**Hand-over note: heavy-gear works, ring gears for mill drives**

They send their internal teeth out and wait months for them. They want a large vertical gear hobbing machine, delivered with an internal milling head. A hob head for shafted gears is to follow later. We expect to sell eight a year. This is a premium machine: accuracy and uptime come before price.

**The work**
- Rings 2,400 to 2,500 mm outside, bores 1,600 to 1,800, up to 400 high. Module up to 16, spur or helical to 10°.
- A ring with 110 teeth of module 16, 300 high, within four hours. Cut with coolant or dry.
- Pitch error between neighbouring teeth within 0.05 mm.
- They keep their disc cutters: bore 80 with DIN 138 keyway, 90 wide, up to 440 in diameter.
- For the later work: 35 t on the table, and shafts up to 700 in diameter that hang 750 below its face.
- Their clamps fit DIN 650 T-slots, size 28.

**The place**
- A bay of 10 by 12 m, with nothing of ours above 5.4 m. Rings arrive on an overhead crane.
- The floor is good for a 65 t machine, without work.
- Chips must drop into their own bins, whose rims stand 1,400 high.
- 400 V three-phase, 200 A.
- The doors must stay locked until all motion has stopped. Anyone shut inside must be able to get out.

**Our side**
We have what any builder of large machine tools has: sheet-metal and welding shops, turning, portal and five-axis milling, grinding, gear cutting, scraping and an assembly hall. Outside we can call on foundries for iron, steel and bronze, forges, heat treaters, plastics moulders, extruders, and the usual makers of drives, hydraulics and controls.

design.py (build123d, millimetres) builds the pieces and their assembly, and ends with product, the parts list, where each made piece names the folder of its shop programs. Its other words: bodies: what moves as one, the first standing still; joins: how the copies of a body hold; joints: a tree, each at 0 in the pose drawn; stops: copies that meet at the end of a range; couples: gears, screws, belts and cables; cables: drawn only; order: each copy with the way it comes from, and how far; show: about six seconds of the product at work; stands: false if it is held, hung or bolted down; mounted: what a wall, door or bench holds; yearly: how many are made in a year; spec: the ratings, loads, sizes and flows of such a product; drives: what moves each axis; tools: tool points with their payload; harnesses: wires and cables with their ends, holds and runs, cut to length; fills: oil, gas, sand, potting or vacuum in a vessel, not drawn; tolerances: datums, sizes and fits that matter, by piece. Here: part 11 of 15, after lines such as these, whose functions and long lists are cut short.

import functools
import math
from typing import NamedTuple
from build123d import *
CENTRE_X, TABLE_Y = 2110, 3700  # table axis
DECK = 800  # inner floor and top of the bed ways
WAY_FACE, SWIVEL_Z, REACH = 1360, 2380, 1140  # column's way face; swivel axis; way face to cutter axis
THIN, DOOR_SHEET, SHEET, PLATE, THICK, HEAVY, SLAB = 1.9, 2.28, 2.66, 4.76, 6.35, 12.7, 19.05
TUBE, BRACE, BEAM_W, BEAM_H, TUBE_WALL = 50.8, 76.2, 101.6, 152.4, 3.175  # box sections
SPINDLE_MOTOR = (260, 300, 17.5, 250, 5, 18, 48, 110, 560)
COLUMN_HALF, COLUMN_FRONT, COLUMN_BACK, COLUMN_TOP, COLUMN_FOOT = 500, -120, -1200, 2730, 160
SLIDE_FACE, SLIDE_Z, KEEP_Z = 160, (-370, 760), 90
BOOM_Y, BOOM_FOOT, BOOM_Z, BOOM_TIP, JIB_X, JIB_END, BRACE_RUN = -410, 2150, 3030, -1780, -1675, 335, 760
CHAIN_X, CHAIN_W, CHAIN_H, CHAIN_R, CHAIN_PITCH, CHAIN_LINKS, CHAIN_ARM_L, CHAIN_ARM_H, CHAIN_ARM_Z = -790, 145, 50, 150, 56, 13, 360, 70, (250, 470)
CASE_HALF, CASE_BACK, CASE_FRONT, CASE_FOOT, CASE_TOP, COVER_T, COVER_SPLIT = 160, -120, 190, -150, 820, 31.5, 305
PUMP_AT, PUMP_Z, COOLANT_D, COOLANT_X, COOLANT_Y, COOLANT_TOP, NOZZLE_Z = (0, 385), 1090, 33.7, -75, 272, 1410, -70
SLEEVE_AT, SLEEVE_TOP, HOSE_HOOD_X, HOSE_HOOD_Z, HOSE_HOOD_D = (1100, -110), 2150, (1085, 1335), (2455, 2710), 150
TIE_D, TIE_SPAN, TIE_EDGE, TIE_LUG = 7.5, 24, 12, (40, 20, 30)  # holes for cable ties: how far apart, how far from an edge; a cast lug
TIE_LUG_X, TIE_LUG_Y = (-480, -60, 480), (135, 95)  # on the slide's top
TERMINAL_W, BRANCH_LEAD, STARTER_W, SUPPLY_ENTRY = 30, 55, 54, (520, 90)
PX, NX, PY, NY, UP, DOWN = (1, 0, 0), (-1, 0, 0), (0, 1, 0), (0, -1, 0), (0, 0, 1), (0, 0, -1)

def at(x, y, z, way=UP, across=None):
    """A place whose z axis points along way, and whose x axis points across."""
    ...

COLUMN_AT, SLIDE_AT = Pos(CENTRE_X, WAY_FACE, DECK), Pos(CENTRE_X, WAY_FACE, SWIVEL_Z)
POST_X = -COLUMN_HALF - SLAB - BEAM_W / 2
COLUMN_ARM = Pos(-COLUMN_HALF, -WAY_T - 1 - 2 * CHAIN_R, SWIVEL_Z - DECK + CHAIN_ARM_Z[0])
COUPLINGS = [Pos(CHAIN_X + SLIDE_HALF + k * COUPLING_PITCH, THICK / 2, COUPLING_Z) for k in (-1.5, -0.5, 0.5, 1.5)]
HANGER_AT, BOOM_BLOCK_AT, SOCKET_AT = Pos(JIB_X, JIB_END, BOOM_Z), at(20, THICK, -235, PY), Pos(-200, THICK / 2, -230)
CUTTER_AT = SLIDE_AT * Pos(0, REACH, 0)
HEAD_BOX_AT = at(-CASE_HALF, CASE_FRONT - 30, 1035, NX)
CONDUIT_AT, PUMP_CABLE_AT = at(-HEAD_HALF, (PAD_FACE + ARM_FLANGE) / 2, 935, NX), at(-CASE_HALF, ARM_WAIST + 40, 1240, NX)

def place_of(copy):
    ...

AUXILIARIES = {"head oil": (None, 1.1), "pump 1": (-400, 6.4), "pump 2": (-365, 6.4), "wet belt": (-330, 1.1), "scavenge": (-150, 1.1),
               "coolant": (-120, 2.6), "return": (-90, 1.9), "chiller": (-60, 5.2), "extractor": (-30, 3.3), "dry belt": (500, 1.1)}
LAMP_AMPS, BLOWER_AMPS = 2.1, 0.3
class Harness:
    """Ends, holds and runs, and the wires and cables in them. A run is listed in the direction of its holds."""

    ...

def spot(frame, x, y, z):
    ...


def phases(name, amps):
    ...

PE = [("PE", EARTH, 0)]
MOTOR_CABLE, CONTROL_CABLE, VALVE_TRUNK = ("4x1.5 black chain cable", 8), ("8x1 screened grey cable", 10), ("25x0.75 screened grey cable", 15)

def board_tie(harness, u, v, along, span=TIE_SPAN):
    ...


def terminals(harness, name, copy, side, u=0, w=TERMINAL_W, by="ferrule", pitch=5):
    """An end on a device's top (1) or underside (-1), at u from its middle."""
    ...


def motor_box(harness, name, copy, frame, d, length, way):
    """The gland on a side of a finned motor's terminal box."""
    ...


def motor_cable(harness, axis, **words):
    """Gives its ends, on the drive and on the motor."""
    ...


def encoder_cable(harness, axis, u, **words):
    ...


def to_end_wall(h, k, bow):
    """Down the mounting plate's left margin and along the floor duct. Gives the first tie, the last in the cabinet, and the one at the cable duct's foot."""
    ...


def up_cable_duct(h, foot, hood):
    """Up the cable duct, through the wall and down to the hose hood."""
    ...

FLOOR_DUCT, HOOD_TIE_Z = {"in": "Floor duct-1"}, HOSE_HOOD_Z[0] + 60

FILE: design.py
def wire_head():
    h = Harness("Head")
    (drive, motor), (counter, sensor_end) = motor_cable(h, "B"), encoder_cable(h, "B", -60, exit=NX)
    first, last, foot = to_end_wall(h, 0, 150)
    h.run(drive, first)
    h.run(counter, first)
    pump = terminals(h, "head oil starter", "Motor starter row-1", -1, -4.5 * STARTER_W, 60)
    h.run(pump, last)
    hood = up_cable_duct(h, foot, h.tie("Hose hood-1", (HOSE_HOOD_X[1] - 60, HOSE_HOOD_D - SHEET, HOOD_TIE_Z), DOWN, NY, 50))
    boom = lambda *point: spot(COLUMN_AT, *point)
    beam = h.tie("Boom beam-1", boom(JIB_X + 200, BOOM_Y - BEAM_W / 2, BOOM_Z + 40), UP, NY, 50)
    h.run(hood, 4450, (1240, 170, 1750), (960, 480, 1250), (690, 800, 1950), beam, cover="conduit 56")
    jib = [h.tie("Boom jib-1", boom(JIB_X + BEAM_W / 2, y, BOOM_Z + BEAM_H - 50), PY, PX) for y in (-10, 100)]
    hanger = h.tie("Boom hanger-1", spot(COLUMN_AT * HANGER_AT, 200, 0, -270), DOWN, NY, 40)
    h.run(beam, boom(JIB_X + 180, BOOM_Y - 40, BOOM_Z + BEAM_H + 70), boom(JIB_X + 120, BOOM_Y + 150, BOOM_Z + BEAM_H + 70), *jib, boom(JIB_X + 150, JIB_END - 50, BOOM_Z - 30), hanger)
    x, y, z = spot(SLIDE_AT * CONDUIT_AT, 0, 0, -20)
    inlet, mouth = (h.hold((u, y, z), PX, by="Head arm-1") for u in (x, CENTRE_X - CASE_HALF + 15))
    fork = h.hold((CENTRE_X + 50, y + 190, z + 30), PY)
    h.run(hanger, 3750, (760, y, 2400), (1250, y, 1900), (1570, y, 2400), (x - 150, y, z - 130), inlet, mouth, cover="grey conduit 36")
    h.run(mouth, (CENTRE_X - 7, y + 56, z + 12), fork, motor)
    h.run(fork, (CENTRE_X + 170, y + 450, z + 30), sensor_end)
    box = h.end("head box", "Head terminal box-1", "screw", CUTTER_AT * HEAD_BOX_AT * at(26, -127, 38, NY), pitch=3)
    h.run(fork, *[spot(SLIDE_AT * PUMP_CABLE_AT, *point) for point in ((-90, 60, -150), (0, 0, -45), (0, 0, 5), (90, 0, 45), (330, 20, 38))], box)
    cores = phases("head oil", AUXILIARIES["head oil"][1]) + PE
    h.cable(pump, box, MOTOR_CABLE, phases("head oil", AUXILIARIES["head oil"][1] + BLOWER_AMPS) + PE)
    blower = h.end("B blower", "B motor case-1", "screw", place_of("B motor case-1") * at(-45, SPINDLE_MOTOR[0] / 2, -0.75 * SPINDLE_MOTOR[8], PY), pitch=3)
    h.cable(box, h.run(fork, blower), MOTOR_CABLE, phases("head oil", BLOWER_AMPS) + PE)
    outlet = h.end("head box outlet", "Head terminal box-1", "screw", CUTTER_AT * HEAD_BOX_AT * at(50, -75, 55, PX), pitch=3)
    pump_motor = motor_box(h, "head oil pump", "Head oil pump-1", Pos(*PUMP_AT, PUMP_Z), 140, 230, NX)
    h.run(outlet, pump_motor)
    h.cable(outlet, pump_motor, MOTOR_CABLE, cores)


def to_column(h, k):
    """By a loop from the hose hood to the column. Gives the first tie, and those on the chain's arm and by the Z motor."""
    first, _, foot = to_end_wall(h, k + 1, 120)
    hood = up_cable_duct(h, foot, h.tie("Hose hood-1", (HOSE_HOOD_X[1], 120 - 35 * k, HOOD_TIE_Z), DOWN, PX, 18))
    _, y, z = spot(COLUMN_AT * COLUMN_ARM, 0, 0, 0)
    x, post_x = CENTRE_X - COLUMN_HALF - 115 - 80 * k, CENTRE_X + POST_X + 20 - 40 * k
    arm = h.run(hood, 3300, (1350, 170, 1650), (1400, 520, 1150 + 20 * k), (x, y - 60, 1750), h.tie("Chain arm-3", (x, y, z), UP, NY, 20), cover="sleeve")
    post = [h.tie("Boom post-1", (post_x, WAY_FACE + BOOM_Y - BEAM_W / 2, DECK + v), UP, NY, 18) for v in (BOOM_FOOT + 60, BOOM_Z - 60)]
    h.run(arm, tuple(h.stations[post[0]][0] + Vector(-10, -16, -110)), *post)
    return first, arm, post[1]


def through_chain(h, arm, k, end, by="M12 8"):
    """One cable through the drag chain, to its coupling on the slide's upper arm. Gives the plug that goes on from there."""
    near, far = h.parted(end, "Chain arm-2", by, place_of("Chain arm-2") * COUPLINGS[k])
    x, (_, y, z) = h.stations[near][0].X, spot(COLUMN_AT * COLUMN_ARM, 0, 0, 0)
    fixed_end = h.run(arm, ((h.stations[arm][0].X + x) / 2, y - 22, z + 100), h.tie("Drag chain-1", (x, y - CHAIN_H + 8, z + 10), DOWN, PY, 18))
    h.run(fixed_end, round(2 * (CHAIN_LINKS * CHAIN_PITCH + 35) + CHAIN_ARM_Z[1] - CHAIN_ARM_Z[0] + math.pi * CHAIN_R), near, chain=True)
    return far


def over_slide(h, k, *plugs):
    """From the couplings along the lugs on the slide's top. Gives their ties."""
    lugs = [h.tie("Axial slide-1", spot(SLIDE_AT, x, TIE_LUG_Y[k], SLIDE_Z[1] + TIE_LUG[2]), PX, UP, 0, after="Axial slide-1") for x in TIE_LUG_X]
    for plug in plugs:
        h.run(plug, lugs[0])
    h.run(*lugs)
    return lugs


def wire_feed_power():
    h = Harness("Feed power")
    (z_drive, z_motor), (a_drive, a_motor) = motor_cable(h, "Z"), motor_cable(h, "A")
    first, arm, post = to_column(h, 0)
    gather = board_tie(h, -450, 220, NY)
    h.run(z_drive, gather, first)
    h.run(a_drive, gather)
    h.run(post, spot(COLUMN_AT, -330, BOOM_Y - 60, BOOM_Z + 310), z_motor)
    h.run(over_slide(h, 0, through_chain(h, arm, 3, a_motor, "M12 power 6"))[-1], spot(SLIDE_AT, 850, -130, 560), a_motor)
